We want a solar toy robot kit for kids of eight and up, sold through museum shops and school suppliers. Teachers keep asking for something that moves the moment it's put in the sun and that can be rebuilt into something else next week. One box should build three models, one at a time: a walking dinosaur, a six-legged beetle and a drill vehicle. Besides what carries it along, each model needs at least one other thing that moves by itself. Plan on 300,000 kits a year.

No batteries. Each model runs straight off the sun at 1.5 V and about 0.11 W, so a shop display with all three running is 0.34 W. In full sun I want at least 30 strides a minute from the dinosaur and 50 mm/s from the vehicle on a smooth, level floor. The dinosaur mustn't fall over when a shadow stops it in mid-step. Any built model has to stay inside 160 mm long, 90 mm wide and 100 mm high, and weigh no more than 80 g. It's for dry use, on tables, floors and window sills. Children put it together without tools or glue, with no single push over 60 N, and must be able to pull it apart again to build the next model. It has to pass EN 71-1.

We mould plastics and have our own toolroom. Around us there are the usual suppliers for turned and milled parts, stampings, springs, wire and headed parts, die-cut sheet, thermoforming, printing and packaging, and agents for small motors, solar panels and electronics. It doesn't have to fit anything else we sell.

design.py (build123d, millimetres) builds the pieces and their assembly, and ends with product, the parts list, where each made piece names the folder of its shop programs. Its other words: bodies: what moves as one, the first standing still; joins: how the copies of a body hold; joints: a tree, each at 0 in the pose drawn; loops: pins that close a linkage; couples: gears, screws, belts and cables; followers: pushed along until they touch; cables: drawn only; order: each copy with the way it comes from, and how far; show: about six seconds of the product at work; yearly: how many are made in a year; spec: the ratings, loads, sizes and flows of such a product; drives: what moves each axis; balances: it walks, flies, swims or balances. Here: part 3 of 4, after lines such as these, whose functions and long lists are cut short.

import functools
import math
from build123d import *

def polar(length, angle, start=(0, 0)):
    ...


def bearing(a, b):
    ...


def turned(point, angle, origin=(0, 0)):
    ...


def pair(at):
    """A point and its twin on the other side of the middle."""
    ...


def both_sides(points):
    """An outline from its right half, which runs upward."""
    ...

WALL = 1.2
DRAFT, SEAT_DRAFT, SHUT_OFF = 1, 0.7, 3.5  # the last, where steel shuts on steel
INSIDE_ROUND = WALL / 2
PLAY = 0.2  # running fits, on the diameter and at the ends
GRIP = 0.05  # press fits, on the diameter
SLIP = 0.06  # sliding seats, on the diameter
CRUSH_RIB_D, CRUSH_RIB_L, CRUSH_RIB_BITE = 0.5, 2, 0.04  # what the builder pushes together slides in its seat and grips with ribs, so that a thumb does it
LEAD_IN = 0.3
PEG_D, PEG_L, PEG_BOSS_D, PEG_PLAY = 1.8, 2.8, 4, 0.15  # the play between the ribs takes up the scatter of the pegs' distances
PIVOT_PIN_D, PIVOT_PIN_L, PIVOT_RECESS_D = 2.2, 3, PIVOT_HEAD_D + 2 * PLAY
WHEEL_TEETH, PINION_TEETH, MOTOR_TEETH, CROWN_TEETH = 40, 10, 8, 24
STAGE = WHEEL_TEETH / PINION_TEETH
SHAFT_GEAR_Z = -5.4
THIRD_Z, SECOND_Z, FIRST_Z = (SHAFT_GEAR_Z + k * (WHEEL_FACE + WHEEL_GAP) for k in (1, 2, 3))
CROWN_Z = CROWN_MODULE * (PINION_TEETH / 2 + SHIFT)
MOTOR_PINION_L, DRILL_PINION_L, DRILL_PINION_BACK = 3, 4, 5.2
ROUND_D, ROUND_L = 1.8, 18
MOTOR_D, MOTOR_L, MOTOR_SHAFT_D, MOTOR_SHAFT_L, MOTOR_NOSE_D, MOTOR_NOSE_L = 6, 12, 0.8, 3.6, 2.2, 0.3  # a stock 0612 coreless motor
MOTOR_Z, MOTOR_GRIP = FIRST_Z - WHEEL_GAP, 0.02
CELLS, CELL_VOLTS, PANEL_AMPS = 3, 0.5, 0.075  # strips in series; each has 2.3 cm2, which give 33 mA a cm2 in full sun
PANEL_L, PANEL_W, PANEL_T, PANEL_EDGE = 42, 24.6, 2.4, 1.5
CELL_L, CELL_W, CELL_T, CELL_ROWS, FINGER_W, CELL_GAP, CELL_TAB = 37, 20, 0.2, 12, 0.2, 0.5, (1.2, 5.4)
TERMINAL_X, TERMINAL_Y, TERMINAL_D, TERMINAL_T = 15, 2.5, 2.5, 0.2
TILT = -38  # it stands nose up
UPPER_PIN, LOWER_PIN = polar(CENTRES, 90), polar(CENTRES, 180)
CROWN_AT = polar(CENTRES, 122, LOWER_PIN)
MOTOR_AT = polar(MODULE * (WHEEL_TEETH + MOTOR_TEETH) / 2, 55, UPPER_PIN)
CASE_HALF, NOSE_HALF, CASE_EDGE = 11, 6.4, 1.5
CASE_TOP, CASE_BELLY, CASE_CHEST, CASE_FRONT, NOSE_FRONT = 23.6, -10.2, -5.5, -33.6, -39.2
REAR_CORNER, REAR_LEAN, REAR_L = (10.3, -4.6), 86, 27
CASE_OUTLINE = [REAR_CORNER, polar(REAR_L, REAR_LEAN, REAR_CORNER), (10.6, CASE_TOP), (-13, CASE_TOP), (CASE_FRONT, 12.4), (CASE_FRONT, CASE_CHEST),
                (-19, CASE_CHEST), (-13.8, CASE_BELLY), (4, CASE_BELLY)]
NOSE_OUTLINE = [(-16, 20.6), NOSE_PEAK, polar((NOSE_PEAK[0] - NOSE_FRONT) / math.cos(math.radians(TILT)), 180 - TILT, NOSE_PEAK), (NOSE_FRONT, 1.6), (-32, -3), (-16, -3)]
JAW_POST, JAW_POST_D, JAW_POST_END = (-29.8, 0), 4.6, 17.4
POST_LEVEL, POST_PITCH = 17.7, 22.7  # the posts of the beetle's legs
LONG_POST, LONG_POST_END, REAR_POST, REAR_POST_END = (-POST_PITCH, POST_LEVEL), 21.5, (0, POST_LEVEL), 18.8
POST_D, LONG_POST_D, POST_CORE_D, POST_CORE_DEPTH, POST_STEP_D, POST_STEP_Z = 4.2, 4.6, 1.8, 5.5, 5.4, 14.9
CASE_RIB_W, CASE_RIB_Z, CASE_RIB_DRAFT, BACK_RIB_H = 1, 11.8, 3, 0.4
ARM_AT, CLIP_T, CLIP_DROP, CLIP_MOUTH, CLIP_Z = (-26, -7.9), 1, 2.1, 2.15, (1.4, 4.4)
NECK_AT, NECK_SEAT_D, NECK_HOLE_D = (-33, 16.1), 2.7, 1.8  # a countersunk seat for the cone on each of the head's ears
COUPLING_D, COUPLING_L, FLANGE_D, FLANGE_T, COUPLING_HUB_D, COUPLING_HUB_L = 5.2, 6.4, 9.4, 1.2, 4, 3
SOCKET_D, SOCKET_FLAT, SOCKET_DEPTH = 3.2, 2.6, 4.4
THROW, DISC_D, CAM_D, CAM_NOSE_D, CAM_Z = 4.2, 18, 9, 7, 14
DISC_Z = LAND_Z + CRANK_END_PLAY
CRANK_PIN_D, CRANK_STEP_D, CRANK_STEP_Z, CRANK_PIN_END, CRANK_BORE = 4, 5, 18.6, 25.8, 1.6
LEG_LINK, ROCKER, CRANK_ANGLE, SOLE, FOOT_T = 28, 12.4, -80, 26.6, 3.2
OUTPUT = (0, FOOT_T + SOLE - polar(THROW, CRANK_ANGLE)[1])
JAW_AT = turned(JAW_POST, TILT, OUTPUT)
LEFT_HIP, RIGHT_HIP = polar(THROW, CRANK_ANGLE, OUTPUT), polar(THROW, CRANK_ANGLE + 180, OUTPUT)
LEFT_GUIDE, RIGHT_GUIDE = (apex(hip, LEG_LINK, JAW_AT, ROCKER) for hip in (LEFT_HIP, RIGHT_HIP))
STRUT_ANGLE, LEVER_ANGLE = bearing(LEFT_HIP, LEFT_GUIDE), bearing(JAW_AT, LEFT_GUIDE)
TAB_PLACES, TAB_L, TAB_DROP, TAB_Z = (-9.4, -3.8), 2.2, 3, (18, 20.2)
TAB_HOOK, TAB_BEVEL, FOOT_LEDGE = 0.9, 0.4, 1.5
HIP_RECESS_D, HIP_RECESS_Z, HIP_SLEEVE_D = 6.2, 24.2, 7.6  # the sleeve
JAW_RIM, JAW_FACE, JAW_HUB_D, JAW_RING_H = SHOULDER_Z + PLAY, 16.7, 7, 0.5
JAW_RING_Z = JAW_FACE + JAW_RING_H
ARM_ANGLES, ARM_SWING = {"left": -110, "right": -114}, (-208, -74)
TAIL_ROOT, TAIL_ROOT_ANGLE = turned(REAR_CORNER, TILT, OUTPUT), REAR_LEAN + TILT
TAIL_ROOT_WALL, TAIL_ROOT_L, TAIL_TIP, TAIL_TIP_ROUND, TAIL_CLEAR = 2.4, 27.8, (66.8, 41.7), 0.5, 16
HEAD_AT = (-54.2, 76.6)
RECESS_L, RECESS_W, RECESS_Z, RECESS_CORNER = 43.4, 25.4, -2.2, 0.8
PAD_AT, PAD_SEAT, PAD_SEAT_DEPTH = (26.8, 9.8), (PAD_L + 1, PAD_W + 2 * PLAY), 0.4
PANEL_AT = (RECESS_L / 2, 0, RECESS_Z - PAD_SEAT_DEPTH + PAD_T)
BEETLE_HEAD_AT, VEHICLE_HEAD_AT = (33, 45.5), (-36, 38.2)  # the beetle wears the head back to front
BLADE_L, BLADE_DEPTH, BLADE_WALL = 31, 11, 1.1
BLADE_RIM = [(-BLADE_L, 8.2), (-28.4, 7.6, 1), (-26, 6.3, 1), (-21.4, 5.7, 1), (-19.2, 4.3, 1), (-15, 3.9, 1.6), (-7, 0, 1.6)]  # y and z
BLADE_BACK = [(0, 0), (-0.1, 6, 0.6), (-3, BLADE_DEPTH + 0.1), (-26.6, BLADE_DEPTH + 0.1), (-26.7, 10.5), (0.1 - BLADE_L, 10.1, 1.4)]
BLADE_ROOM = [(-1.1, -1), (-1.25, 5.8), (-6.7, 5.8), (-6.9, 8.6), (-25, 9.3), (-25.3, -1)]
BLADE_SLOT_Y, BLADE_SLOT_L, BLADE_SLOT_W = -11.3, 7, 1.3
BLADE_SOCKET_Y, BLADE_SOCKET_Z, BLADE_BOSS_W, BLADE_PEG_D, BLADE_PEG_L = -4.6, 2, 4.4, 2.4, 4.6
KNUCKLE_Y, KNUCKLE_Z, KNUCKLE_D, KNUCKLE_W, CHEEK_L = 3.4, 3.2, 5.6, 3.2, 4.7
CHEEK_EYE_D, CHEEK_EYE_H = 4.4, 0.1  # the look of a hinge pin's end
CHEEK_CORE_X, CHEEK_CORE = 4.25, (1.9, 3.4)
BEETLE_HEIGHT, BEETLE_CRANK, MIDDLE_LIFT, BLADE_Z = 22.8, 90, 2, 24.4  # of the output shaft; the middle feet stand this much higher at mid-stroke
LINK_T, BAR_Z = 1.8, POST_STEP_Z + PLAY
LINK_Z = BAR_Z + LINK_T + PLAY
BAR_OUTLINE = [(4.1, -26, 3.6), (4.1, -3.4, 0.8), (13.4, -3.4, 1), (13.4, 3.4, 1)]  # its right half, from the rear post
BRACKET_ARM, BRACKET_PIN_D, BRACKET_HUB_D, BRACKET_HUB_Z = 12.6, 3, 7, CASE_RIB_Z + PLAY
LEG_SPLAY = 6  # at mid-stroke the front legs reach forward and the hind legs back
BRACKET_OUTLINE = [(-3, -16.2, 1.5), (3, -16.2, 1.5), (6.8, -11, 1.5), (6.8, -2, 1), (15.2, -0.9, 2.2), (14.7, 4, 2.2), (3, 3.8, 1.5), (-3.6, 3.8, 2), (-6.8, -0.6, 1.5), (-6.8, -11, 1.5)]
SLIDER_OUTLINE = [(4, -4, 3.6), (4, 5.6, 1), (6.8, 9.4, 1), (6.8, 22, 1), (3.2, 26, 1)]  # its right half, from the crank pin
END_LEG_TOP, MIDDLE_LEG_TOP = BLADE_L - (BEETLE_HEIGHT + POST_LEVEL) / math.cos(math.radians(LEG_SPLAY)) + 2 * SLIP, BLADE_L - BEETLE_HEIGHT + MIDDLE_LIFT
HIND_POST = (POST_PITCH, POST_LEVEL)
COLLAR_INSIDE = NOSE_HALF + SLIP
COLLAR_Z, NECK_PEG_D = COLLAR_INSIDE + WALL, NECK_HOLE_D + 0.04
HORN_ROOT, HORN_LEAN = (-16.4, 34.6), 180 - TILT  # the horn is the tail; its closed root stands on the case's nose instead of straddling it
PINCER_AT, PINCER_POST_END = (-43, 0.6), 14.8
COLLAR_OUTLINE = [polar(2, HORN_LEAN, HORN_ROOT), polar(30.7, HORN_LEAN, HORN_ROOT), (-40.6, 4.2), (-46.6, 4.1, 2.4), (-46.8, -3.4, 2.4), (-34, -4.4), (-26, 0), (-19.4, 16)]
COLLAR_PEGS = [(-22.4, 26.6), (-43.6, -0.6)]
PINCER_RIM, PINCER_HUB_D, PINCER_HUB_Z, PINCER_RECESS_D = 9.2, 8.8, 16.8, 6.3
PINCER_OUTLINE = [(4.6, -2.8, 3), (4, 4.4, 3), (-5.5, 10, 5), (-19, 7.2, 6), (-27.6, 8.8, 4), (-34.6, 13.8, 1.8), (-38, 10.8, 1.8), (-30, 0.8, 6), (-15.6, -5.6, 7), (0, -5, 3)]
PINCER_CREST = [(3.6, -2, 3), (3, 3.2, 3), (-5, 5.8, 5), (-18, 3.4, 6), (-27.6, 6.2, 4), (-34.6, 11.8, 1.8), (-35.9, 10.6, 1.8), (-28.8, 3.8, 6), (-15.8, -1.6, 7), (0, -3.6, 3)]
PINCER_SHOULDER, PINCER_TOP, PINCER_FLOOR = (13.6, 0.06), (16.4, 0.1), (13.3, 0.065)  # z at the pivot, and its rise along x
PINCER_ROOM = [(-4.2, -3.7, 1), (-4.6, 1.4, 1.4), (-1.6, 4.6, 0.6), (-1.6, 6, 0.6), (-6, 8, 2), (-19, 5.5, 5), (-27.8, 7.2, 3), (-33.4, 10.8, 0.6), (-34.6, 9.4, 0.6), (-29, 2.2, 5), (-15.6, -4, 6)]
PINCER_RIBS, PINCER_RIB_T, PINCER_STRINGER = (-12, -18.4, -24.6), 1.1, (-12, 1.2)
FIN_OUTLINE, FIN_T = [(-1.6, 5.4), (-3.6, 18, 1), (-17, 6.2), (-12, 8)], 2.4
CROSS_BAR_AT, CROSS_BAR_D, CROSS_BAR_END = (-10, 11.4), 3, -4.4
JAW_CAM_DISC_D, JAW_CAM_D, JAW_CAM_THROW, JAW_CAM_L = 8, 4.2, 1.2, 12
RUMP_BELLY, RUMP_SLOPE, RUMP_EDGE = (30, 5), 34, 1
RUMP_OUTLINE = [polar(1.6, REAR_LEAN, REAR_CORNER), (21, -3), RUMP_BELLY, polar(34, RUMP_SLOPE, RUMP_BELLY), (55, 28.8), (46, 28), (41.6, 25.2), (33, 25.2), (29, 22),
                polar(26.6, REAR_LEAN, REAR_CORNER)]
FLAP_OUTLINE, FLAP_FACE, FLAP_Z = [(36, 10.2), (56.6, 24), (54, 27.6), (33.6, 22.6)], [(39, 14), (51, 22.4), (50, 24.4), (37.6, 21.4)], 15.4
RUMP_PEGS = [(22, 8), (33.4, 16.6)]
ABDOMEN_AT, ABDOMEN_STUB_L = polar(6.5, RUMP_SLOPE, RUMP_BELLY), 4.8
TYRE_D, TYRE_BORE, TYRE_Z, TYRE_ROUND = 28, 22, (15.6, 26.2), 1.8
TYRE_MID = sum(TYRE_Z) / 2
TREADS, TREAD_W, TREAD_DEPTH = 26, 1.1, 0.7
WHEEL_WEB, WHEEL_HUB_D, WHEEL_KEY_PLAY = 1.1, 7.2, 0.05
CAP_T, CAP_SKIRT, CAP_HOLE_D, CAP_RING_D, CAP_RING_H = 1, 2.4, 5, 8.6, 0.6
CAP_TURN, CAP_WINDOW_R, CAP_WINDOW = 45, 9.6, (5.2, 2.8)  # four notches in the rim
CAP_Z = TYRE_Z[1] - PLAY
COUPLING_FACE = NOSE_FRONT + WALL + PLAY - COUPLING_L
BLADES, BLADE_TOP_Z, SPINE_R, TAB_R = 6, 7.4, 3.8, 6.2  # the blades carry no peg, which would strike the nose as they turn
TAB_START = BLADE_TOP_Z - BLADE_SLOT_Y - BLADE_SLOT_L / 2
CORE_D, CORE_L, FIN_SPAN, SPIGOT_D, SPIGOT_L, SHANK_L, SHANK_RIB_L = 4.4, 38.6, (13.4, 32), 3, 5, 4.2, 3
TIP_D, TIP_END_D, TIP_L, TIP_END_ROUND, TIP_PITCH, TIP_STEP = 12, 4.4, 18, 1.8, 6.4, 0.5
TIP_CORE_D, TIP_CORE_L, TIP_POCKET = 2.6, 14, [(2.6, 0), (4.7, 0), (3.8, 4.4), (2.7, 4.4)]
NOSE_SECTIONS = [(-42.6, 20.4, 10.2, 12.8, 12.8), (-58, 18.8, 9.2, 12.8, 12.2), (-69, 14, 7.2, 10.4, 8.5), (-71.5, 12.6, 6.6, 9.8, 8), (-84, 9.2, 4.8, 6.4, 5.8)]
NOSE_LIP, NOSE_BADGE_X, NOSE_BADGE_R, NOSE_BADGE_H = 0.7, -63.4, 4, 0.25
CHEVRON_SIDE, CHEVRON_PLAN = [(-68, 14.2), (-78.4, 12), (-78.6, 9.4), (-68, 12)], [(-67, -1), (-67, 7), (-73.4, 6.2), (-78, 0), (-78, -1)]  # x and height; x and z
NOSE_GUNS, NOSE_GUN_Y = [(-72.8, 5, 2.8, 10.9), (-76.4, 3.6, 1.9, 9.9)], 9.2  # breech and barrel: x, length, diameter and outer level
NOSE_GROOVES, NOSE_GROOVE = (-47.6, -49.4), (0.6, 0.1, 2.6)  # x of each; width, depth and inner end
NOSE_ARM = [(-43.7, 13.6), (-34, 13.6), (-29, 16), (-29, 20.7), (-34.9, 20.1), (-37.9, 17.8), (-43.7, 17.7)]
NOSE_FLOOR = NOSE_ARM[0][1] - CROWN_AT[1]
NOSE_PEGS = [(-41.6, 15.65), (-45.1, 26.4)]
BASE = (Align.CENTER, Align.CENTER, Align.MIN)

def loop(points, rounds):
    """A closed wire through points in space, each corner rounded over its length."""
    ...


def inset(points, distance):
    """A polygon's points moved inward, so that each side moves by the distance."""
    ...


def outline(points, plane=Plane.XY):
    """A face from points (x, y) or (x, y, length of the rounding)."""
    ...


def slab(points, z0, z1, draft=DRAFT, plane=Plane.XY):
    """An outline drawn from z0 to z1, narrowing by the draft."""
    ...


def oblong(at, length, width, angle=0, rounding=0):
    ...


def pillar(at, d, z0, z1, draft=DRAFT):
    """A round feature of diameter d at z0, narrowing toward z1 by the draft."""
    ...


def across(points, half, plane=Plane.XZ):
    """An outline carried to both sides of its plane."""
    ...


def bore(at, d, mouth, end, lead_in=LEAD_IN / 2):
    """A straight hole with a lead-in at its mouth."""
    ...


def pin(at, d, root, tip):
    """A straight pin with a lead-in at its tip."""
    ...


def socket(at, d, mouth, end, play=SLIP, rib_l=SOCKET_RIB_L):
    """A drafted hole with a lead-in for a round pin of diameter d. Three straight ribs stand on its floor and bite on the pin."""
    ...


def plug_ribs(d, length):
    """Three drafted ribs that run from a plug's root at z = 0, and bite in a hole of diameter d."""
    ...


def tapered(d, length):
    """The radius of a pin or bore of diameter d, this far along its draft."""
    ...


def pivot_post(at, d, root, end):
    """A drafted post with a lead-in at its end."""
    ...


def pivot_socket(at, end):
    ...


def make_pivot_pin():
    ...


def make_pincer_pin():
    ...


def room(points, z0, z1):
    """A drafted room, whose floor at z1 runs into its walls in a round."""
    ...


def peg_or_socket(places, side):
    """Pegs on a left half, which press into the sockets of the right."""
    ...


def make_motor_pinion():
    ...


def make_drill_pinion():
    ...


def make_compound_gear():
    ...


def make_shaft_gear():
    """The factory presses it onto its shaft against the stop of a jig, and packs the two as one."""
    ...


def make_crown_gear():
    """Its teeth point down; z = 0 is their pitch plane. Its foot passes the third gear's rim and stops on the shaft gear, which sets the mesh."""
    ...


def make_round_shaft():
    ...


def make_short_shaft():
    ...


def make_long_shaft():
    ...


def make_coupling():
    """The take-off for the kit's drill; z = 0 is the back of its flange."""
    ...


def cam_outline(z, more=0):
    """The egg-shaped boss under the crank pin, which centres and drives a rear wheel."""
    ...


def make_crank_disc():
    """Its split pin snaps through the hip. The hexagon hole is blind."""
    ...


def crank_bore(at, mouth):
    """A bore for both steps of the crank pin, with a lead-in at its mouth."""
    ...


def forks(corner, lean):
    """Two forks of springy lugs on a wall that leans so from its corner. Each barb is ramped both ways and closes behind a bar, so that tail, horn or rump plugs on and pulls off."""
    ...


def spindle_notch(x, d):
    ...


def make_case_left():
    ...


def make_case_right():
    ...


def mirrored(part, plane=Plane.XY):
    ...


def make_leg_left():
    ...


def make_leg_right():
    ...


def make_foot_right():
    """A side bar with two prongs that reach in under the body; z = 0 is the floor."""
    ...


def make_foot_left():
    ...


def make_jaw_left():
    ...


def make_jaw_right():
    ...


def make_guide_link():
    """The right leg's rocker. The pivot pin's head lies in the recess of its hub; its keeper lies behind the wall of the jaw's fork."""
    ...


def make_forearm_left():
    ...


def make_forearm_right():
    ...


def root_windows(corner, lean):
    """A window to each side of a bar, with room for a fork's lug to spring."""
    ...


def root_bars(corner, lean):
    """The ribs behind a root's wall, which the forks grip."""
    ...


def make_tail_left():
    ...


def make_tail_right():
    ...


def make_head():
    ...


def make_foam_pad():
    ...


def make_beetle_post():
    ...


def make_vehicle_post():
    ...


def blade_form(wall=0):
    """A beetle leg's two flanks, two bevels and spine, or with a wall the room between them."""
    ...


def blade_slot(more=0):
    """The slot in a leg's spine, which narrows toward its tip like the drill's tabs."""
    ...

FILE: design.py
@functools.cache
def make_beetle_leg():
    """A hollow, faceted leg. Its knuckle lies between the cheeks of a bracket, whose peg holds it; the slot in its spine takes a tab of the drill."""
    r, top = KNUCKLE_D / 2, KNUCKLE_Y + KNUCKLE_D / 2
    knuckle = [(-0.6, 0), (top, 0), (top - 0.1, KNUCKLE_Z + r, r), (0.8, KNUCKLE_Z + r, 2.2), (0.6, KNUCKLE_Z + 1.4), (-0.6, KNUCKLE_Z + 1.4)]
    boss = oblong((0, BLADE_SOCKET_Y / 2 - BLADE_BOSS_W / 4), BLADE_BOSS_W, BLADE_BOSS_W / 2 - BLADE_SOCKET_Y + 0.2)
    with BuildPart() as leg:
        add(blade_form() & across(BLADE_RIM + BLADE_BACK, BLADE_DEPTH, Plane.YZ))
        add((blade_form(BLADE_WALL) & across(BLADE_ROOM, BLADE_DEPTH, Plane.YZ)) - slab(boss, BLADE_DEPTH, BLADE_SOCKET_Z, SEAT_DRAFT), mode=Mode.SUBTRACT)
        add(across(knuckle, KNUCKLE_W / 2, Plane.YZ) & slab(oblong((0, 0), KNUCKLE_W, 4 * top), 0, BLADE_DEPTH, SEAT_DRAFT))
        add(socket((0, BLADE_SOCKET_Y), BLADE_PEG_D, BLADE_SOCKET_Z, BLADE_SOCKET_Z + BLADE_PEG_L + WALL), mode=Mode.SUBTRACT)
        add([slab(blade_slot(), BLADE_DEPTH - 3, BLADE_DEPTH, 0), slab(inset(blade_slot(), -LEAD_IN / 2), BLADE_DEPTH, BLADE_DEPTH - LEAD_IN, 30)], mode=Mode.SUBTRACT)
    return leg.part


def barrel(at, length, d, root, end):
    """A block along x that ends, at this level, in a half round."""
    (x, y), r = at, d / 2
    foot = r + (end - root) * math.tan(math.radians(DRAFT))
    side_on = [(y - foot, root), (y + foot, root), (y + r, end, 0.93 * r), (y - r, end, 0.93 * r)]
    return across(side_on, abs(x) + length, Plane.YZ) & slab(oblong(at, length, 2 * d), root, end + 1, SEAT_DRAFT)


def leg_mount(top):
    """Two round-ended cheeks, cored from behind, and the peg for a leg whose top lies at this level."""
    y, face, middle = top + KNUCKLE_Y, LINK_Z + LINK_T, BLADE_Z + KNUCKLE_Z
    for side in (-1, 1):
        add(barrel((side * (KNUCKLE_W + PLAY / 2 + CHEEK_L) / 2, y), CHEEK_L, KNUCKLE_D, face, middle + KNUCKLE_D / 2))
        add(Plane((side * (KNUCKLE_W + PLAY / 2) / 2 + side * CHEEK_L, y, middle), z_dir=(side, 0, 0)) * pillar((0, 0), CHEEK_EYE_D, -LEAD_IN, CHEEK_EYE_H, 45))
        add(slab(oblong((side * CHEEK_CORE_X, y), *CHEEK_CORE, 0, 0.5), LINK_Z, middle, SEAT_DRAFT), mode=Mode.SUBTRACT)
    at, shoulder = (0, top + BLADE_SOCKET_Y), BLADE_Z + BLADE_SOCKET_Z
    add([pillar(at, BLADE_PEG_D + WALL, face, shoulder, SEAT_DRAFT), pin(at, BLADE_PEG_D, shoulder, shoulder + BLADE_PEG_L)])


def slot(start, end, width, z):
    """A round-ended slot through a link."""
    with BuildSketch(Plane.XY.offset(z)) as way:
        SlotCenterPoint(tuple((a + b) / 2 for a, b in zip(start, end)), end, width)
    return Solid.extrude(way.face().located(Pos(Z=z)), (0, 0, LINK_T))


def slider_slot():
    return slot((0, POST_LEVEL - THROW - PLAY), (0, POST_LEVEL + THROW + PLAY), POST_D + PLAY, LINK_Z)


def make_side_bar():
    """It rocks on the rear post. The crank pin runs in its stem, and the pins of the end legs' brackets in its forks."""
    with BuildPart() as bar:
        add(slab(both_sides(BAR_OUTLINE), BAR_Z, BAR_Z + LINK_T))
        add(slot((0, THROW + PLAY - POST_LEVEL), (0, -THROW - PLAY - POST_LEVEL), CRANK_STEP_D + PLAY, BAR_Z), mode=Mode.SUBTRACT)
        add([slot((side * (POST_PITCH - BRACKET_ARM - LEAD_IN), 0), (side * POST_PITCH, 0), BRACKET_PIN_D + PLAY, BAR_Z) for side in (-1, 1)], mode=Mode.SUBTRACT)
        add(bore((0, 0), POST_D + PLAY, BAR_Z, BAR_Z + LINK_T), mode=Mode.SUBTRACT)
    return bar.part


def make_leg_slider():
    """The middle leg's bracket. Its hub snaps on the crank pin and its slot slides on the rear post, so that the foot lifts as it swings forward."""
    face = LINK_Z + LINK_T
    with BuildPart() as slider:
        add([slab(both_sides(SLIDER_OUTLINE), LINK_Z, face), pillar((0, 0), HIP_SLEEVE_D, face, HIP_RECESS_Z)])
        leg_mount(MIDDLE_LEG_TOP)
        add(slab(oblong((0, HIP_SLEEVE_D / 2), BLADE_PEG_D, BLADE_PEG_D), face, HIP_RECESS_Z))
        add([*crank_bore((0, 0), LINK_Z), slider_slot()], mode=Mode.SUBTRACT)
    return slider.part


@functools.cache
def make_leg_bracket_a():
    """The bracket of the left front and the right hind leg."""
    end, bore_d = LONG_POST_END - PLAY, 2 * tapered(LONG_POST_D, BRACKET_HUB_Z) + PLAY
    with BuildPart() as bracket:
        add([slab(BRACKET_OUTLINE, LINK_Z, LINK_Z + LINK_T), pillar((0, 0), BRACKET_HUB_D, LINK_Z, BRACKET_HUB_Z), pillar((0, 0), BRACKET_HUB_D, LINK_Z + LINK_T, end)])
        add(pin(polar(BRACKET_ARM, LEG_SPLAY), BRACKET_PIN_D, LINK_Z, BAR_Z))
        leg_mount(END_LEG_TOP)
        add([pillar((0, 0), bore_d, BRACKET_HUB_Z, end, SEAT_DRAFT), pillar((0, 0), bore_d + 2 * LEAD_IN, BRACKET_HUB_Z, BRACKET_HUB_Z + WALL / 2, 45)], mode=Mode.SUBTRACT)
    return bracket.part


def make_leg_bracket_b():
    return mirrored(make_leg_bracket_a(), Plane.YZ)


def case_clearance():
    """The room for the case in what closes round its nose."""
    return slab(inset(CASE_OUTLINE, -PLAY), 0, CASE_HALF, -SHUT_OFF)


def close_on_nose():
    """Makes room for the case, and adds the peg that is pressed into the hole of its neck."""
    add([slab(inset(NOSE_OUTLINE, -SLIP), 0, COLLAR_INSIDE, SEAT_DRAFT), case_clearance()], mode=Mode.SUBTRACT)
    add(pin(NECK_AT, NECK_PEG_D, COLLAR_INSIDE, NOSE_HALF - WALL - LEAD_IN))


def horn_collar(side):
    with BuildPart() as half:
        add(slab(COLLAR_OUTLINE, 0, COLLAR_Z))
        add(room(inset([point[:2] for point in COLLAR_OUTLINE], WALL), 0, COLLAR_INSIDE), mode=Mode.SUBTRACT)
        add([pillar(at, PEG_BOSS_D + 2 * PLAY, COLLAR_INSIDE + PLAY, 0, SEAT_DRAFT) for at in COLLAR_PEGS])
        add([*forks(HORN_ROOT, HORN_LEAN), pillar(PINCER_AT, JAW_POST_D + 1.6, COLLAR_Z, PINCER_RIM - PLAY), pivot_post(PINCER_AT, JAW_POST_D, PINCER_RIM - PLAY, PINCER_POST_END)])
        add([pillar(LONG_POST, LONG_POST_D + 2 * PLAY, 0, COLLAR_Z, -SHUT_OFF), spindle_notch(NOSE_FRONT - WALL, COUPLING_D + 2 * LEAD_IN), pivot_socket(PINCER_AT, PINCER_POST_END)], mode=Mode.SUBTRACT)
        close_on_nose()
        peg_or_socket(COLLAR_PEGS, side)
        if side == "right":
            mirror(about=Plane.XY, mode=Mode.REPLACE)
    return half.part


def make_horn_collar_left():
    return horn_collar("left")


def make_horn_collar_right():
    return horn_collar("right")


def sloped(points, level):
    """An outline on a plane that lies at a level at x = 0 and rises along x."""
    return loop([(x, y, level[0] + level[1] * x) for x, y, _ in points], [size for _, _, size in points])


def pincer(side):
    """A hollow, ribbed claw. The left one's cross bar rides on the jaw cam, and is pegged into the right one."""
    rim = (PINCER_RIM, 0)
    with BuildPart() as claw:
        add(Solid.make_loft([sloped(PINCER_OUTLINE, rim), sloped(inset(PINCER_OUTLINE, 0.12), PINCER_SHOULDER), sloped(PINCER_CREST, PINCER_TOP)], ruled=True))
        add([slab(FIN_OUTLINE, PINCER_RIM, PINCER_RIM + FIN_T), pillar(CROSS_BAR_AT, PEG_BOSS_D + PLAY, PINCER_RIM, PINCER_RIM + FIN_T + PLAY)])
        add(pillar((0, 0), PINCER_HUB_D, PINCER_RIM, PINCER_HUB_Z))
        ribs = [oblong((x, 0), PINCER_RIB_T, 2 * ROCKER) for x in PINCER_RIBS] + [oblong(PINCER_STRINGER, PINCER_RIBS[0] - PINCER_RIBS[-1] + WALL, PINCER_RIB_T)]
        hollow = Solid.make_loft([sloped(PINCER_ROOM, rim), sloped(inset(PINCER_ROOM, 0.12), PINCER_FLOOR)], ruled=True)
        add(hollow - [slab(rib, PINCER_RIM, PINCER_HUB_Z, -DRAFT) for rib in ribs], mode=Mode.SUBTRACT)
        add([pillar((0, 0), JAW_POST_D + PLAY, PINCER_RIM, PINCER_POST_END, SEAT_DRAFT), pillar((0, 0), JAW_POST_D + PLAY + LEAD_IN, PINCER_RIM, PINCER_RIM + LEAD_IN, 30),
             pillar((0, 0), PINCER_RECESS_D, PINCER_POST_END - PLAY, PINCER_HUB_Z, -DRAFT)], mode=Mode.SUBTRACT)
        if side == "left":
            add([pillar(CROSS_BAR_AT, 2 * tapered(CROSS_BAR_D, -PINCER_RIM), PINCER_RIM, CROSS_BAR_END, SEAT_DRAFT), pin(CROSS_BAR_AT, PEG_D, CROSS_BAR_END, CROSS_BAR_END - PEG_L)])
        else:
            add(pillar(CROSS_BAR_AT, PEG_BOSS_D, PINCER_RIM, -CROSS_BAR_END, SEAT_DRAFT))
            add(socket(CROSS_BAR_AT, PEG_D, -CROSS_BAR_END, PEG_L + 2 * LEAD_IN - CROSS_BAR_END), mode=Mode.SUBTRACT)
            mirror(about=Plane.XY, mode=Mode.REPLACE)
    return claw.part


def make_pincer_left():
    return pincer("left")


def make_pincer_right():
    return pincer("right")


def shank():
    """A ribbed, two-flatted plug for the coupling's socket, whose mouth is at z = 0."""
    plug = pillar((0, 0), SOCKET_D - SLIP, 0, -SHANK_L) & slab(oblong((0, 0), 2 * SOCKET_D, SOCKET_FLAT - SLIP), 0, -SHANK_L)
    return (plug & pillar((0, 0), SOCKET_FLAT - 2 * LEAD_IN, -SHANK_L, 0, -30)) + plug_ribs(SOCKET_D, -SHANK_RIB_L)


def make_jaw_cam():
    """A disc with an eccentric pin, which plugs into the coupling."""
    at = (JAW_CAM_THROW, 0)
    with BuildPart() as cam:
        add([shank(), pillar((0, 0), JAW_CAM_DISC_D, 0, WALL), pivot_post(at, JAW_CAM_D, WALL, JAW_CAM_L)])
        add(pillar(at, POST_CORE_D, JAW_CAM_L, JAW_CAM_L - POST_CORE_DEPTH), mode=Mode.SUBTRACT)
    return cam.part


def abdomen_stub(d, start, end):
    """A ribbed pin in the seam, square to the rump's sloping belly, for a hole of diameter d."""
    x, y = polar(1, RUMP_SLOPE - 90)
    return Plane((*ABDOMEN_AT, 0), x_dir=(0, 0, 1), z_dir=(x, y, 0)) * (pivot_post((0, 0), d - SLIP, start, end) + plug_ribs(d, CRUSH_RIB_L))


def rump(side):
    face, stub_d = CASE_RIB_Z, JAW_POST_D + PLAY
    with BuildPart() as half:
        add(slab(RUMP_OUTLINE, 0, face))
        chamfer(half.edges().group_by(Axis.Z)[-1], RUMP_EDGE / 2)
        add(Solid.make_loft([outline(points, Plane.XY.offset(z)).outer_wire() for points, z in ((FLAP_OUTLINE, face - WALL), (FLAP_FACE, FLAP_Z))], ruled=True))
        add([room(inset(RUMP_OUTLINE, BLADE_WALL), 0, face - BLADE_WALL), slab(FLAP_FACE, face - 2 * WALL, FLAP_Z - 1.5 * WALL, 10)], mode=Mode.SUBTRACT)
        add([bar & slab(inset(RUMP_OUTLINE, WALL / 2), 0, face - WALL / 2) for bar in root_bars(REAR_CORNER, REAR_LEAN)])
        add([pillar(at, PEG_BOSS_D, face - WALL / 2, 0, SEAT_DRAFT) for at in RUMP_PEGS])
        add(pivot_post(HIND_POST, 2 * tapered(LONG_POST_D, face), face, LONG_POST_END))
        add([*root_windows(REAR_CORNER, REAR_LEAN), pivot_socket(HIND_POST, LONG_POST_END), pillar(HIND_POST, PIVOT_PIN_D, face - WALL, face + POST_CORE_DEPTH - WALL)], mode=Mode.SUBTRACT)
        peg_or_socket(RUMP_PEGS, side)
        if side == "left":
            add(abdomen_stub(stub_d, -BLADE_WALL, ABDOMEN_STUB_L))
        else:
            add(slab(oblong(ABDOMEN_AT, stub_d + 2 * PLAY, 3 * WALL, RUMP_SLOPE), 0, stub_d / 2 + PLAY), mode=Mode.SUBTRACT)
            mirror(about=Plane.XY, mode=Mode.REPLACE)
    return half.part


def make_rump_left():
    return rump("left")


def make_rump_right():
    return rump("right")


# Drill vehicle


@functools.cache
def tyre():
    """A rim on a web, open to the outside, with two staggered rows of grooves."""
    (inner, outer), r, bore_r = TYRE_Z, TYRE_D / 2, TYRE_BORE / 2
    lean, floor = (outer - TYRE_MID) * math.tan(math.radians(DRAFT)), inner + WHEEL_WEB
    section = [(0, inner), (r - lean, inner, TYRE_ROUND), (r, TYRE_MID), (r - lean, outer, TYRE_ROUND), (bore_r, outer), (bore_r - 2 * lean, floor, INSIDE_ROUND), (0, floor)]
    with BuildPart() as rim:
        with BuildSketch(Plane.XZ):
            add(outline(section))
        revolve(axis=Axis.Z)
        for end, stagger in ((inner, 0), (outer, 0.5)):
            angles = [360 * (k + stagger) / TREADS for k in range(TREADS)]
            add([slab(oblong(polar(r, angle), 2 * TREAD_DEPTH, TREAD_W, angle), TYRE_MID + math.copysign(PLAY, end - TYRE_MID), end, -DRAFT) for angle in angles], mode=Mode.SUBTRACT)
    return rim.part


def make_front_wheel():
    """It runs free on the jaw's post."""
    with BuildPart() as wheel:
        add([tyre(), pillar((0, 0), WHEEL_HUB_D, TYRE_Z[0], JAW_RIM), pillar((0, 0), WHEEL_HUB_D, TYRE_Z[0] + WHEEL_WEB, JAW_RING_Z)])
        add(bore((0, 0), JAW_POST_D + PLAY, JAW_RIM, JAW_RING_Z), mode=Mode.SUBTRACT)
    return wheel.part


def make_rear_wheel():
    """It snaps on the crank pin, and its skirt takes the crank's egg-shaped boss, so that it runs true with the output shaft."""
    at, mouth = (THROW, 0), DISC_Z + WALL + PLAY
    with BuildPart() as wheel:
        add([tyre(), pillar(at, HIP_SLEEVE_D, TYRE_Z[0] + WHEEL_WEB, HIP_RECESS_Z)])
        extrude(cam_outline(mouth, WALL), TYRE_Z[0] - mouth)
        extrude(cam_outline(mouth, WHEEL_KEY_PLAY), CAM_Z + SLIP - mouth, mode=Mode.SUBTRACT)
        add(crank_bore(at, CAM_Z + SLIP), mode=Mode.SUBTRACT)
    return wheel.part


def make_hub_cap():
    """Its skirt is pressed into a wheel's rim."""
    under, top, r = CAP_Z, CAP_Z + CAP_T, (TYRE_BORE + GRIP) / 2
    foot = r - CAP_SKIRT * math.tan(math.radians(DRAFT))
    section = [(CAP_HOLE_D / 2, under), (r - CAP_T, under), (r - CAP_T, under - CAP_SKIRT), (foot - LEAD_IN / 2, under - CAP_SKIRT), (foot, under - CAP_SKIRT + LEAD_IN), (r, under),
               (r - 0.1, top, 0.4), (CAP_RING_D / 2, top), (CAP_RING_D / 2 - PLAY, top + CAP_RING_H, 0.3), (CAP_HOLE_D / 2 + PLAY, top + CAP_RING_H, 0.3)]
    with BuildPart() as cap:
        with BuildSketch(Plane.XZ):
            add(outline(section))
        revolve(axis=Axis.Z)
        add([slab(oblong(polar(CAP_WINDOW_R, angle), *CAP_WINDOW, angle, 0.4), under, top + PLAY, -SHUT_OFF) for angle in range(CAP_TURN, 360, 2 * CAP_TURN)], mode=Mode.SUBTRACT)
    return cap.part


def blade_place(k):
    """A leg as a blade of the drill: its spine on the core, its tip forward."""
    return Rot(Z=360 * k / BLADES) * Plane((SPINE_R + BLADE_DEPTH, 0, BLADE_TOP_Z), x_dir=(0, 1, 0), z_dir=(-1, 0, 0)).location


def make_drill_core():
    """A shaft with six fins. Each blade is pressed on the tab of a fin."""
    parting, thick = TAB_START, BLADE_SLOT_W + GRIP
    with BuildPart() as vane:
        add([slab(oblong((SPINE_R / 2, 0), SPINE_R, thick), parting, end, SEAT_DRAFT) for end in FIN_SPAN])
        add(slab(oblong((TAB_R / 2, 0), TAB_R, thick), parting, parting + BLADE_SLOT_L, SEAT_DRAFT))
    with BuildPart() as core:
        add([shank(), pillar((0, 0), CORE_D, parting, 0, SEAT_DRAFT), pillar((0, 0), CORE_D, parting, CORE_L, SEAT_DRAFT), pin((0, 0), SPIGOT_D, CORE_L, CORE_L + SPIGOT_L)])
        with PolarLocations(0, BLADES):
            add(vane.part)
    return core.part


def make_drill_tip():
    """A round-nosed cone with a spiral step; z = 0 is its base."""
    slope = (TIP_D - TIP_END_D) / 2 / TIP_L
    start, rise, run = TIP_D / 2 - slope * WALL, TIP_L - TIP_END_ROUND - WALL, 1.6 * TIP_STEP / slope
    with BuildPart() as step:
        with BuildLine() as coil:
            Helix(TIP_PITCH, rise, start, (0, 0, WALL), cone_angle=-math.degrees(math.atan(slope)))
        with BuildSketch(Plane.XZ):
            Polygon((start - TIP_STEP, WALL), (start + TIP_STEP, WALL), (start + TIP_STEP + slope * run / 8, WALL - run), align=None)
        sweep(path=coil.wire(), is_frenet=True)
    with BuildPart() as tip:
        with BuildSketch(Plane.XZ):
            add(outline([(0, 0), (TIP_D / 2, 0), (TIP_END_D / 2, TIP_L, TIP_END_ROUND), (0, TIP_L)]))
        revolve(axis=Axis.Z)
        add(step.part)
        split(bisect_by=Plane.XY, keep=Keep.TOP)
        with BuildSketch(Plane.XZ):
            add(outline(TIP_POCKET))
        revolve(axis=Axis.Z, mode=Mode.SUBTRACT)
        add([socket((0, 0), SPIGOT_D, 0, SPIGOT_L + LEAD_IN), pillar((0, 0), TIP_CORE_D, SPIGOT_L, TIP_CORE_L, SHUT_OFF)], mode=Mode.SUBTRACT)
    return tip.part


def nose_loft(profile, rounds):
    """A solid through the nose's sections. The profile gives (z, height) from a section's sizes."""
    return Solid.make_loft([loop([(x, CROWN_AT[1] + y, z) for z, y in profile(*sizes)], rounds) for x, *sizes in NOSE_SECTIONS], ruled=True)


def nose_ends(rear=0):
    """What lies between the nose's leaning front and its rear wall, or this far ahead of that wall's back."""
    back, front, lean = NOSE_SECTIONS[0][0] - rear, NOSE_SECTIONS[-1][0] + PLAY, (TAIL_CLEAR + 1) * math.tan(math.radians(SHUT_OFF))
    return across([(front, -1), (back, -1), (back - lean, TAIL_CLEAR), (front + lean, TAIL_CLEAR)], 2 * TYRE_D)


def nose_roof(x):
    """The level of the nose's ridge."""
    (x0, y0, *_), (x1, y1, *_) = next(two for two in zip(NOSE_SECTIONS, NOSE_SECTIONS[1:]) if two[1][0] <= x)
    return CROWN_AT[1] + y0 + (y1 - y0) * (x - x0) / (x1 - x0)


def nose(side):
    axis = CROWN_AT[1]
    skin = lambda top, roof, edge, low: [(0, NOSE_FLOOR), (edge / 2, NOSE_FLOOR + 0.1), (edge + NOSE_LIP, low), (edge + NOSE_LIP, low + 1), (edge - 0.5, low + 1.1), (roof, top - 0.35), (0, top)]
    under = lambda top, roof, edge, low: [(-1, 0), (edge + 2, 0), (edge + 2, low + 0.05), (edge - WALL, low - 0.05), (roof - 0.6 * WALL, top - 0.35 - WALL), (-1, top - WALL + 0.03)]
    slope = bearing((NOSE_BADGE_X, nose_roof(NOSE_BADGE_X)), (NOSE_BADGE_X + 1, nose_roof(NOSE_BADGE_X + 1)))
    badge = Plane((NOSE_BADGE_X, nose_roof(NOSE_BADGE_X), 0), x_dir=(*polar(-1, slope), 0), z_dir=(*polar(1, slope + 90), 0))
    hood = nose_loft(skin, (0, 0, 0, 0.3, 0, 0.8, 0)) & nose_ends()
    with BuildPart() as half:
        add(hood)
        add(slab([polar(NOSE_BADGE_R, 72 * k) for k in range(5)], -WALL / 2, NOSE_BADGE_H, 0, badge))
        add(slab([(x, axis + y) for x, y in CHEVRON_SIDE], 0, COLLAR_Z, SHUT_OFF) & across(CHEVRON_PLAN, TYRE_D))
        add([barrel((x, axis + NOSE_GUN_Y), length, d, NOSE_SECTIONS[-1][2], end) for x, length, d, end in NOSE_GUNS])
        split(bisect_by=Plane.XY, keep=Keep.TOP)
        add(nose_loft(under, (0, 0, 0, 0, INSIDE_ROUND, 0)) & (nose_ends(WALL) + Pos(-WALL) * nose_ends(WALL)), mode=Mode.SUBTRACT)
        add([slab(NOSE_ARM, 0, COLLAR_Z, SHUT_OFF), pillar(NOSE_PEGS[1], PEG_BOSS_D - PLAY, 0, TAIL_CLEAR, -SEAT_DRAFT) & hood])
        width, depth, inner = NOSE_GROOVE
        add([slab(oblong((x, nose_roof(x) + 1 - depth - PLAY), width, 2), inner, TAIL_CLEAR, -SEAT_DRAFT) for x in NOSE_GROOVES], mode=Mode.SUBTRACT)
        close_on_nose()
        peg_or_socket(NOSE_PEGS, side)
        if side == "right":
            mirror(about=Plane.XY, mode=Mode.REPLACE)
    return half.part


def make_nose_left():
    return nose("left")


def make_nose_right():
    return nose("right")

# Bought units


def make_solar_panel():
    with BuildPart() as panel:
        Box(PANEL_L, PANEL_W, PANEL_T, align=BASE)
        fillet(panel.edges().group_by(Axis.Z)[-1], PANEL_EDGE)
        with Locations((0, 0, PANEL_T - CELL_T)):
            Box(CELL_L, CELL_W, CELL_T, align=BASE, mode=Mode.SUBTRACT)
        with Locations(*((*at, -TERMINAL_T) for at in pair((TERMINAL_X, TERMINAL_Y)))):
            Cylinder(TERMINAL_D / 2, TERMINAL_T, align=BASE)
    return panel.part


def make_solar_cells():
    with BuildPart() as cells:
        Box(CELL_L, CELL_W, CELL_T, align=BASE)
        with Locations((0, 0, CELL_T)):
            with GridLocations(0, CELL_W / CELL_ROWS, 1, CELL_ROWS - 1):
                Box(CELL_L - 1, FINGER_W, CELL_T, mode=Mode.SUBTRACT)
            Box(4 * FINGER_W, CELL_W - 1, CELL_T, mode=Mode.SUBTRACT)
            with GridLocations(0, CELL_W / CELLS, 1, CELLS - 1):
                Box(CELL_L, CELL_GAP, CELL_T, mode=Mode.SUBTRACT)
        with Locations(((CELL_L - CELL_TAB[0]) / 2 - FINGER_W, 0, CELL_T)):
            with GridLocations(0, CELL_W / CELLS, 1, CELLS):
                Box(*CELL_TAB, CELL_T, mode=Mode.SUBTRACT)
    return cells.part


def make_motor_can():
    with BuildPart() as can:
        add(pillar((0, 0), MOTOR_D, 0, -MOTOR_L, 0))
        fillet(can.edges().filter_by(GeomType.CIRCLE), 0.3)
        Cylinder(MOTOR_NOSE_D / 2, MOTOR_NOSE_L, align=BASE)
        add(pillar((0, 0), MOTOR_SHAFT_D + 0.06, MOTOR_NOSE_L, 2 - MOTOR_L, 0), mode=Mode.SUBTRACT)
    return can.part


def make_motor_shaft():
    with BuildPart() as shaft:
        add(pillar((0, 0), MOTOR_SHAFT_D, 2.1 - MOTOR_L, MOTOR_SHAFT_L, 0))
        chamfer(shaft.edges().group_by(Axis.Z)[-1], 0.1)
    return shaft.part


# Places


def standing(at, angle=0):
    """A piece drawn in side view, stood up at a point of the body's middle plane."""
    return Plane.XZ.location * Pos(*at) * Rot(Z=angle)


def meshed(angle, count, at, other_count, other_at):
    """The angle at which a gear meshes with one that stands at this angle."""
    line = bearing(at, other_at)
    return line + 180 + 180 / other_count - (angle - line) * count / other_count


def pincer_angle(lift):
    """How the pincers lie when the jaw cam's pin stands this high over its axis."""
    bar_y = CROWN_AT[1] + lift + tapered(JAW_CAM_D, COUPLING_FACE - PINCER_AT[0] - CROSS_BAR_AT[0] - WALL) + (CROSS_BAR_D + SLIP) / 2
    return 180 - math.degrees(math.asin((bar_y - PINCER_AT[1]) / math.hypot(*CROSS_BAR_AT))) - bearing((0, 0), CROSS_BAR_AT)


class Form:
    """One built model: where its gearbox and its head stand, and how its gears are turned."""

    def __init__(self, number, prefix, case, head, crank):
        self.number, self.prefix, self.case, self.head, self.crank = number, prefix, case, head, crank
        self.third = meshed(crank, WHEEL_TEETH, (0, 0), PINION_TEETH, LOWER_PIN)
        self.crown = meshed(self.third, PINION_TEETH, LOWER_PIN, WHEEL_TEETH, CROWN_AT)
        self.second = meshed(self.third, WHEEL_TEETH, LOWER_PIN, PINION_TEETH, (0, 0))
        self.first = meshed(self.second, WHEEL_TEETH, (0, 0), PINION_TEETH, UPPER_PIN)
        self.motor = meshed(self.first, WHEEL_TEETH, UPPER_PIN, MOTOR_TEETH, MOTOR_AT)
        self.spin = (180 - self.crown * CROWN_TEETH) / PINION_TEETH
        self.spindle = case * Plane((*CROWN_AT, 0), x_dir=(0, 0, 1), z_dir=(-1, 0, 0)).location * Rot(Z=self.spin)
        self.take_off = self.spindle * Pos(Z=CROWN_AT[0] - COUPLING_FACE)

    def place(self, at, z=0, angle=0):
        return self.case * Pos(*at, z) * Rot(Z=angle)

    def sided(self, side, at, z=0, angle=0):
        """A piece that is drawn for the left, on the left (1), or turned round to face the right (-1)."""
        return self.place(at, side * z, angle) * Rot(Y=90 - 90 * side)

    def point(self, at, z=0):
        return list(self.place(at, z).position)

    def way(self, angle):
        """A direction in the case's side view."""
        return list(self.place(polar(1, angle)).position - self.case.position)

    def out(self, side):
        """The direction to the left (1) or to the right (-1)."""
        return list(self.place((0, 0), side).position - self.case.position)


SIDES = (1, -1)  # left and right
UPRIGHT = Plane.XZ.location.inverse()
FLANGE_BACK = CROWN_AT[0] - NOSE_FRONT - WALL - PLAY - FLANGE_T

# The dinosaur stands on its left foot
DINOSAUR = Form(1, "", standing(OUTPUT, TILT), Pos(HEAD_AT[0], 0, HEAD_AT[1]), CRANK_ANGLE - TILT)
LEFT_LEG = standing(LEFT_HIP)
RIGHT_LEG = standing(RIGHT_HIP, bearing(RIGHT_HIP, RIGHT_GUIDE) - STRUT_ANGLE)
ON_SOLE = Pos(0, -SOLE - FOOT_T) * UPRIGHT
ARM_PIVOT = turned(ARM_AT, TILT, OUTPUT)

# The beetle stands on a tripod: its right middle leg and its left end legs
BEETLE_AT, BEETLE_HEADING = (-166, -4), 110
TRIPOD_DROP = THROW - MIDDLE_LIFT
BEETLE_ROLL = math.degrees(math.atan(TRIPOD_DROP / 2 / (BLADE_Z + BLADE_RIM[0][1])))
BEETLE_CASE = Pos(*BEETLE_AT, BEETLE_HEIGHT + TRIPOD_DROP / 2) * Rot(Z=BEETLE_HEADING) * Rot(X=BEETLE_ROLL) * standing((0, 0))
BEETLE = Form(2, "beetle ", BEETLE_CASE, BEETLE_CASE * Pos(*BEETLE_HEAD_AT) * UPRIGHT * Rot(Z=180), BEETLE_CRANK)
CRANK_PINS = {side: polar(side * THROW, BEETLE_CRANK) for side in SIDES}
FRONT_LEGS, HIND_LEGS = ({side: BEETLE.sided(side, at, 0, splay) for side in SIDES} for at, splay in ((LONG_POST, -LEG_SPLAY), (HIND_POST, LEG_SPLAY)))
MIDDLE_LEGS = {side: BEETLE.sided(side, CRANK_PINS[side]) for side in SIDES}
LEG_TOPS = [place[side] * Pos(0, top, BLADE_Z) for side in SIDES for place, top in ((FRONT_LEGS, END_LEG_TOP), (MIDDLE_LEGS, MIDDLE_LEG_TOP), (HIND_LEGS, END_LEG_TOP))]
HORN = BEETLE.place(HORN_ROOT, 0, HORN_LEAN - TAIL_ROOT_ANGLE) * Pos(*TAIL_ROOT).inverse()
PINCER_ANGLE = pincer_angle(polar(JAW_CAM_THROW, BEETLE.spin)[1])
PINCERS = BEETLE.place(PINCER_AT, 0, PINCER_ANGLE)
ABDOMEN = BEETLE.place(ABDOMEN_AT, 0, RUMP_SLOPE) * Rot(X=90) * Pos(Z=-JAW_RIM)

# The vehicle
VEHICLE_AT, VEHICLE_HEADING, VEHICLE_CRANK = (56, -104), 20, 12
VEHICLE_CASE = Pos(*VEHICLE_AT) * Rot(Z=VEHICLE_HEADING) * standing((0, TYRE_D / 2))
VEHICLE = Form(3, "vehicle ", VEHICLE_CASE, VEHICLE_CASE * Pos(*VEHICLE_HEAD_AT) * UPRIGHT, VEHICLE_CRANK)
FRONT_WHEELS = [VEHICLE.sided(side, JAW_POST) for side in SIDES]
REAR_WHEELS = [VEHICLE.sided(side, (0, 0), 0, VEHICLE_CRANK) for side in SIDES]

FORMS = (DINOSAUR, BEETLE, VEHICLE)
PIVOTS = [(DINOSAUR, JAW_POST, JAW_POST_END), (BEETLE, LONG_POST, LONG_POST_END), (BEETLE, HIND_POST, LONG_POST_END), (VEHICLE, JAW_POST, JAW_POST_END)]
SLIT_ANGLE = 20

if __name__ == "__main__":
    case_right, case_left, motor_can, motor_shaft, motor_pinion = make_case_right(), make_case_left(), make_motor_can(), make_motor_shaft(), make_motor_pinion()
    round_shaft, long_shaft, short_shaft, compound_gear, shaft_gear = make_round_shaft(), make_long_shaft(), make_short_shaft(), make_compound_gear(), make_shaft_gear()
    crank_disc, crown_gear, drill_pinion, coupling, pivot_pin = make_crank_disc(), make_crown_gear(), make_drill_pinion(), make_coupling(), make_pivot_pin()
    head, foam_pad, solar_panel, solar_cells, tail_left, tail_right = make_head(), make_foam_pad(), make_solar_panel(), make_solar_cells(), make_tail_left(), make_tail_right()
    beetle_leg, side_bar, leg_slider, leg_bracket_a, leg_bracket_b = make_beetle_leg(), make_side_bar(), make_leg_slider(), make_leg_bracket_a(), make_leg_bracket_b()
    pincer_pin, front_wheel, rear_wheel, hub_cap = make_pincer_pin(), make_front_wheel(), make_rear_wheel(), make_hub_cap()
    assembly = Compound(children=[
        # The gearbox and the solar module of each form
        *[form.case * case_right for form in FORMS],  # Case right
        *[form.case * case_left for form in FORMS],  # Case left
        *[form.place(MOTOR_AT, MOTOR_Z) * motor_can for form in FORMS],  # Motor can
        *[form.place(MOTOR_AT, MOTOR_Z) * motor_shaft for form in FORMS],  # Motor shaft
        *[form.place(MOTOR_AT, MOTOR_Z + MOTOR_SHAFT_L - MOTOR_PINION_L - PLAY, form.motor) * motor_pinion for form in FORMS],  # Motor pinion
        *[place * round_shaft for form in FORMS for place in (form.place(UPPER_PIN), form.place(LOWER_PIN), form.spindle * Pos(Z=DRILL_PINION_BACK + ROUND_L / 2))],  # Round shaft
        *[form.place(*at) * compound_gear for form in FORMS for at in ((UPPER_PIN, FIRST_Z, form.first), ((0, 0), SECOND_Z, form.second), (LOWER_PIN, THIRD_Z, form.third))],  # Compound gear
        *[form.place((0, 0), 0, form.crank) * long_shaft for form in FORMS],  # Long shaft
        *[form.place(CROWN_AT, 0, form.crown) * short_shaft for form in FORMS],  # Short shaft
        *[form.place(at, SHAFT_GEAR_Z, turn) * shaft_gear for form in FORMS for at, turn in (((0, 0), form.crank), (CROWN_AT, form.crown))],  # Shaft gear
        *[form.sided(side, (0, 0), 0, form.crank) * crank_disc for form in FORMS for side in SIDES],  # Crank disc
        *[form.place(CROWN_AT, CROWN_Z, form.crown) * crown_gear for form in FORMS],  # Crown gear
        *[form.spindle * Pos(Z=DRILL_PINION_BACK + DRILL_PINION_L) * Rot(X=180) * drill_pinion for form in FORMS],  # Drill pinion
        *[form.spindle * Pos(Z=FLANGE_BACK) * coupling for form in FORMS],  # Coupling
        *[form.head * head for form in FORMS],  # Head
        *[form.head * Pos(*at, RECESS_Z - PAD_SEAT_DEPTH) * foam_pad for form in FORMS for at in pair(PAD_AT)],  # Foam pad
        *[form.head * Pos(*PANEL_AT) * solar_panel for form in FORMS],  # Solar panel
        *[form.head * Pos(*PANEL_AT) * Pos(Z=PANEL_T - CELL_T) * solar_cells for form in FORMS],  # Solar cells
        *[form.sided(side, at, end, SLIT_ANGLE) * pivot_pin for form, at, end in PIVOTS for side in SIDES],  # Pivot pin

        # Dinosaur
        standing((0, 0)) * tail_left,  # Tail left-1
        standing((0, 0)) * tail_right,  # Tail right-1
        standing(ARM_PIVOT, ARM_ANGLES["left"]) * make_forearm_left(),  # Forearm left-1
        standing(ARM_PIVOT, ARM_ANGLES["right"]) * make_forearm_right(),  # Forearm right-1
        LEFT_LEG * make_leg_left(),  # Leg left-1
        LEFT_LEG * ON_SOLE * make_foot_left(),  # Foot left-1
        RIGHT_LEG * make_leg_right(),  # Leg right-1
        RIGHT_LEG * ON_SOLE * make_foot_right(),  # Foot right-1
        standing(JAW_AT) * make_jaw_left(),  # Jaw left-1
        standing(JAW_AT) * make_jaw_right(),  # Jaw right-1
        standing(JAW_AT, bearing(JAW_AT, RIGHT_GUIDE)) * make_guide_link(),  # Guide link-1

        # Beetle
        BEETLE.case * make_beetle_post(),  # Beetle post-1
        BEETLE.case * make_horn_collar_left(),  # Horn collar left-1
        BEETLE.case * make_horn_collar_right(),  # Horn collar right-1
        HORN * tail_left,  # Tail left-2
        HORN * tail_right,  # Tail right-2
        BEETLE.take_off * make_jaw_cam(),  # Jaw cam-1
        PINCERS * make_pincer_left(),  # Pincer left-1
        PINCERS * make_pincer_right(),  # Pincer right-1
        *[BEETLE.sided(side, PINCER_AT, PINCER_POST_END, SLIT_ANGLE) * pincer_pin for side in SIDES],  # Pincer pin
        BEETLE.case * make_rump_left(),  # Rump left-1
        BEETLE.case * make_rump_right(),  # Rump right-1
        ABDOMEN * front_wheel,  # Front wheel-3
        *[BEETLE.sided(side, REAR_POST) * side_bar for side in SIDES],  # Side bar
        *[MIDDLE_LEGS[side] * leg_slider for side in SIDES],  # Leg slider
        *[place * leg_bracket_a for place in (FRONT_LEGS[1], HIND_LEGS[-1])],  # Leg bracket A
        *[place * leg_bracket_b for place in (HIND_LEGS[1], FRONT_LEGS[-1])],  # Leg bracket B
        *[place * beetle_leg for place in LEG_TOPS],  # Beetle leg

        # Drill vehicle
        VEHICLE.case * make_vehicle_post(),  # Vehicle post-1
        FRONT_WHEELS[0] * front_wheel,  # Front wheel-1
        FRONT_WHEELS[1] * front_wheel,  # Front wheel-2
        *[place * rear_wheel for place in REAR_WHEELS],  # Rear wheel
        *[place * Rot(Z=CAP_TURN) * hub_cap for place in FRONT_WHEELS + REAR_WHEELS],  # Hub cap
        VEHICLE.case * make_nose_left(),  # Nose left-1
        VEHICLE.case * make_nose_right(),  # Nose right-1
        VEHICLE.take_off * make_drill_core(),  # Drill core-1
        *[VEHICLE.take_off * blade_place(k) * beetle_leg for k in range(BLADES)],  # Drill blade
        VEHICLE.take_off * Pos(Z=CORE_L) * make_drill_tip(),  # Drill tip-1
    ])

LEFT, RIGHT, UP = [0, -1, 0], [0, 1, 0], [0, 0, 1]
HIP_Y = (CRANK_STEP_Z + HIP_RECESS_Z) / 2
GREEN, SMOKE, THICK_SMOKE = "#8cc81e plastic", "#2a2722 clear plastic", "#56544b translucent plastic"
MOTOR = "coreless motor 6 x 12, shaft 0.8, 1.2 V, 10000 rpm, with two leads"
PANEL = "small solar panel 1.5 V 75 mA, three cells in series, 42 x 24.6 x 2.4, epoxy"
IN_A_KIT = {"Round shaft": 3, "Compound gear": 3, "Shaft gear": 2, "Crank disc": 2, "Foam pad": 2}
HANDS = {1: "left", -1: "right"}
LEG_HOLDERS = {1: ["Leg bracket A-1", "Leg slider-1", "Leg bracket B-1"], -1: ["Leg bracket B-2", "Leg slider-2", "Leg bracket A-2"]}
BEETLE_LEGS = [(f"beetle {HANDS[side]} {row} leg", side, LEG_HOLDERS[side][k], f"Beetle leg-{k + 1 + 3 * (side < 0)}") for side in SIDES for k, row in enumerate(("front", "middle", "hind"))]
DRILL_BLADES = [f"Drill blade-{k + 1}" for k in range(BLADES)]
WHEELS = ["Front wheel-1", "Front wheel-2", "Rear wheel-1", "Rear wheel-2"]
BEETLE_STRIDE, VEHICLE_STRIDE = 23, math.pi * TYRE_D  # for each turn of the cranks


def made(names, material, finish):
    return {name: {"folder": name.lower().replace(" ", "_"), "material": material, "finish": finish} for name in names}


def own(form, *copies):
    """The first kit's copies of the gearbox and the solar module, as they are numbered in this form."""
    return [f"{piece}-{int(count) + (form.number - 1) * IN_A_KIT.get(piece, 1)}" for piece, _, count in (copy.rpartition("-") for copy in copies)]


def hinge(form, body, at, z=0, on="body", **more):
    return {"name": form.prefix + body, "type": "hinge", "on": form.prefix + on, "moves": form.prefix + body, "at": form.point(at, z), "axis": form.out(1), **more}


def on_floor(form, heading, travel):
    return {"name": form.prefix + "travel", "type": "slide", "on": "body", "moves": form.prefix + "body", "at": form.point((0, 0)), "axis": [*polar(-1, heading), 0], "range": [0, travel], "loose": True}


def pin_in_slot(slotted, pinned, at, z, angle):
    return {"between": [slotted, pinned], "type": "slot", "at": BEETLE.point(at, z), "axis": BEETLE.out(1), "along": BEETLE.way(angle)}


def put(copies, side, travel):
    return {"put": [copies] if isinstance(copies, str) else copies, "from": side, "travel": travel}


def group(name, first, *steps):
    return {"group": name, "steps": [{"put": [first] if isinstance(first, str) else first}, *steps]}


def hook_on(foot, leg):
    """A foot goes up over the tabs, then forward under their hooks until its pawl clicks."""
    moves = ((TAB_HOOK + PLAY / 2, 0), (0, -2 * TAB_DROP))
    return {"put": [foot], "path": [list((leg * Pos(*move)).position - leg.position) for move in moves]}


def gearbox_bodies(form, **more):
    """The gearbox's bodies, each with the copies that this form adds to it."""
    bodies = {
        "body": ("Case right-1", "Case left-1", "Motor can-1", "Round shaft-1", "Round shaft-2"),
        "rotor": ("Motor shaft-1", "Motor pinion-1"),
        "first gear": ("Compound gear-1",),
        "second gear": ("Compound gear-2",),
        "third gear": ("Compound gear-3",),
        "crank": ("Long shaft-1", "Shaft gear-1", "Crank disc-1", "Crank disc-2"),
        "crown": ("Short shaft-1", "Shaft gear-2", "Crown gear-1"),
        "spindle": ("Round shaft-3", "Drill pinion-1", "Coupling-1"),
    }
    return {form.prefix + body: own(form, *copies) + more.get(body, []) for body, copies in bodies.items()}


def solar_module(form):
    return own(form, "Head-1", "Foam pad-1", "Foam pad-2", "Solar panel-1", "Solar cells-1")


def gearbox_joins(form):
    pressed = (("Case left-1", "Case right-1"), ("Motor can-1", "Case right-1"), ("Round shaft-1", "Case right-1"), ("Round shaft-2", "Case right-1"),
               ("Motor pinion-1", "Motor shaft-1"), ("Shaft gear-1", "Long shaft-1"), ("Crank disc-1", "Long shaft-1"), ("Crank disc-2", "Long shaft-1"),
               ("Shaft gear-2", "Short shaft-1"), ("Crown gear-1", "Short shaft-1"), ("Drill pinion-1", "Round shaft-3"), ("Coupling-1", "Round shaft-3"))
    return [
        *([*own(form, *two), "press"] for two in pressed),
        *([*own(form, pad, other), "glue"] for pad in ("Foam pad-1", "Foam pad-2") for other in ("Head-1", "Solar panel-1")),  # the pads come self-adhesive on both faces
        [*own(form, "Solar cells-1", "Solar panel-1"), "glue"],  # the cells come potted in the panel's epoxy
    ]


def gearbox_joints(form):
    return [
        hinge(form, "crank", (0, 0)),
        hinge(form, "third gear", LOWER_PIN, THIRD_Z),
        hinge(form, "second gear", (0, 0), SECOND_Z),  # it runs loose on the long shaft; its angle is counted from the case
        hinge(form, "first gear", UPPER_PIN, FIRST_Z),
        hinge(form, "rotor", MOTOR_AT, MOTOR_Z),
        hinge(form, "crown", CROWN_AT),
        hinge(form, "spindle", CROWN_AT, axis=form.way(180)),
    ]


def gearbox_couples(form):
    meshes = (("third gear", "crank", -STAGE, "Compound gear-3", "Shaft gear-1"), ("second gear", "third gear", -STAGE, "Compound gear-2", "Compound gear-3"),
              ("first gear", "second gear", -STAGE, "Compound gear-1", "Compound gear-2"), ("rotor", "first gear", -WHEEL_TEETH / MOTOR_TEETH, "Motor pinion-1", "Compound gear-1"),
              ("crown", "third gear", -1 / STAGE, "Shaft gear-2", "Compound gear-3"), ("spindle", "crown", -CROWN_TEETH / PINION_TEETH, "Drill pinion-1", "Crown gear-1"))
    return [{"follows": form.prefix + follows, "drive": form.prefix + drive, "ratio": ratio, "between": own(form, *gears)} for follows, drive, ratio, *gears in meshes]
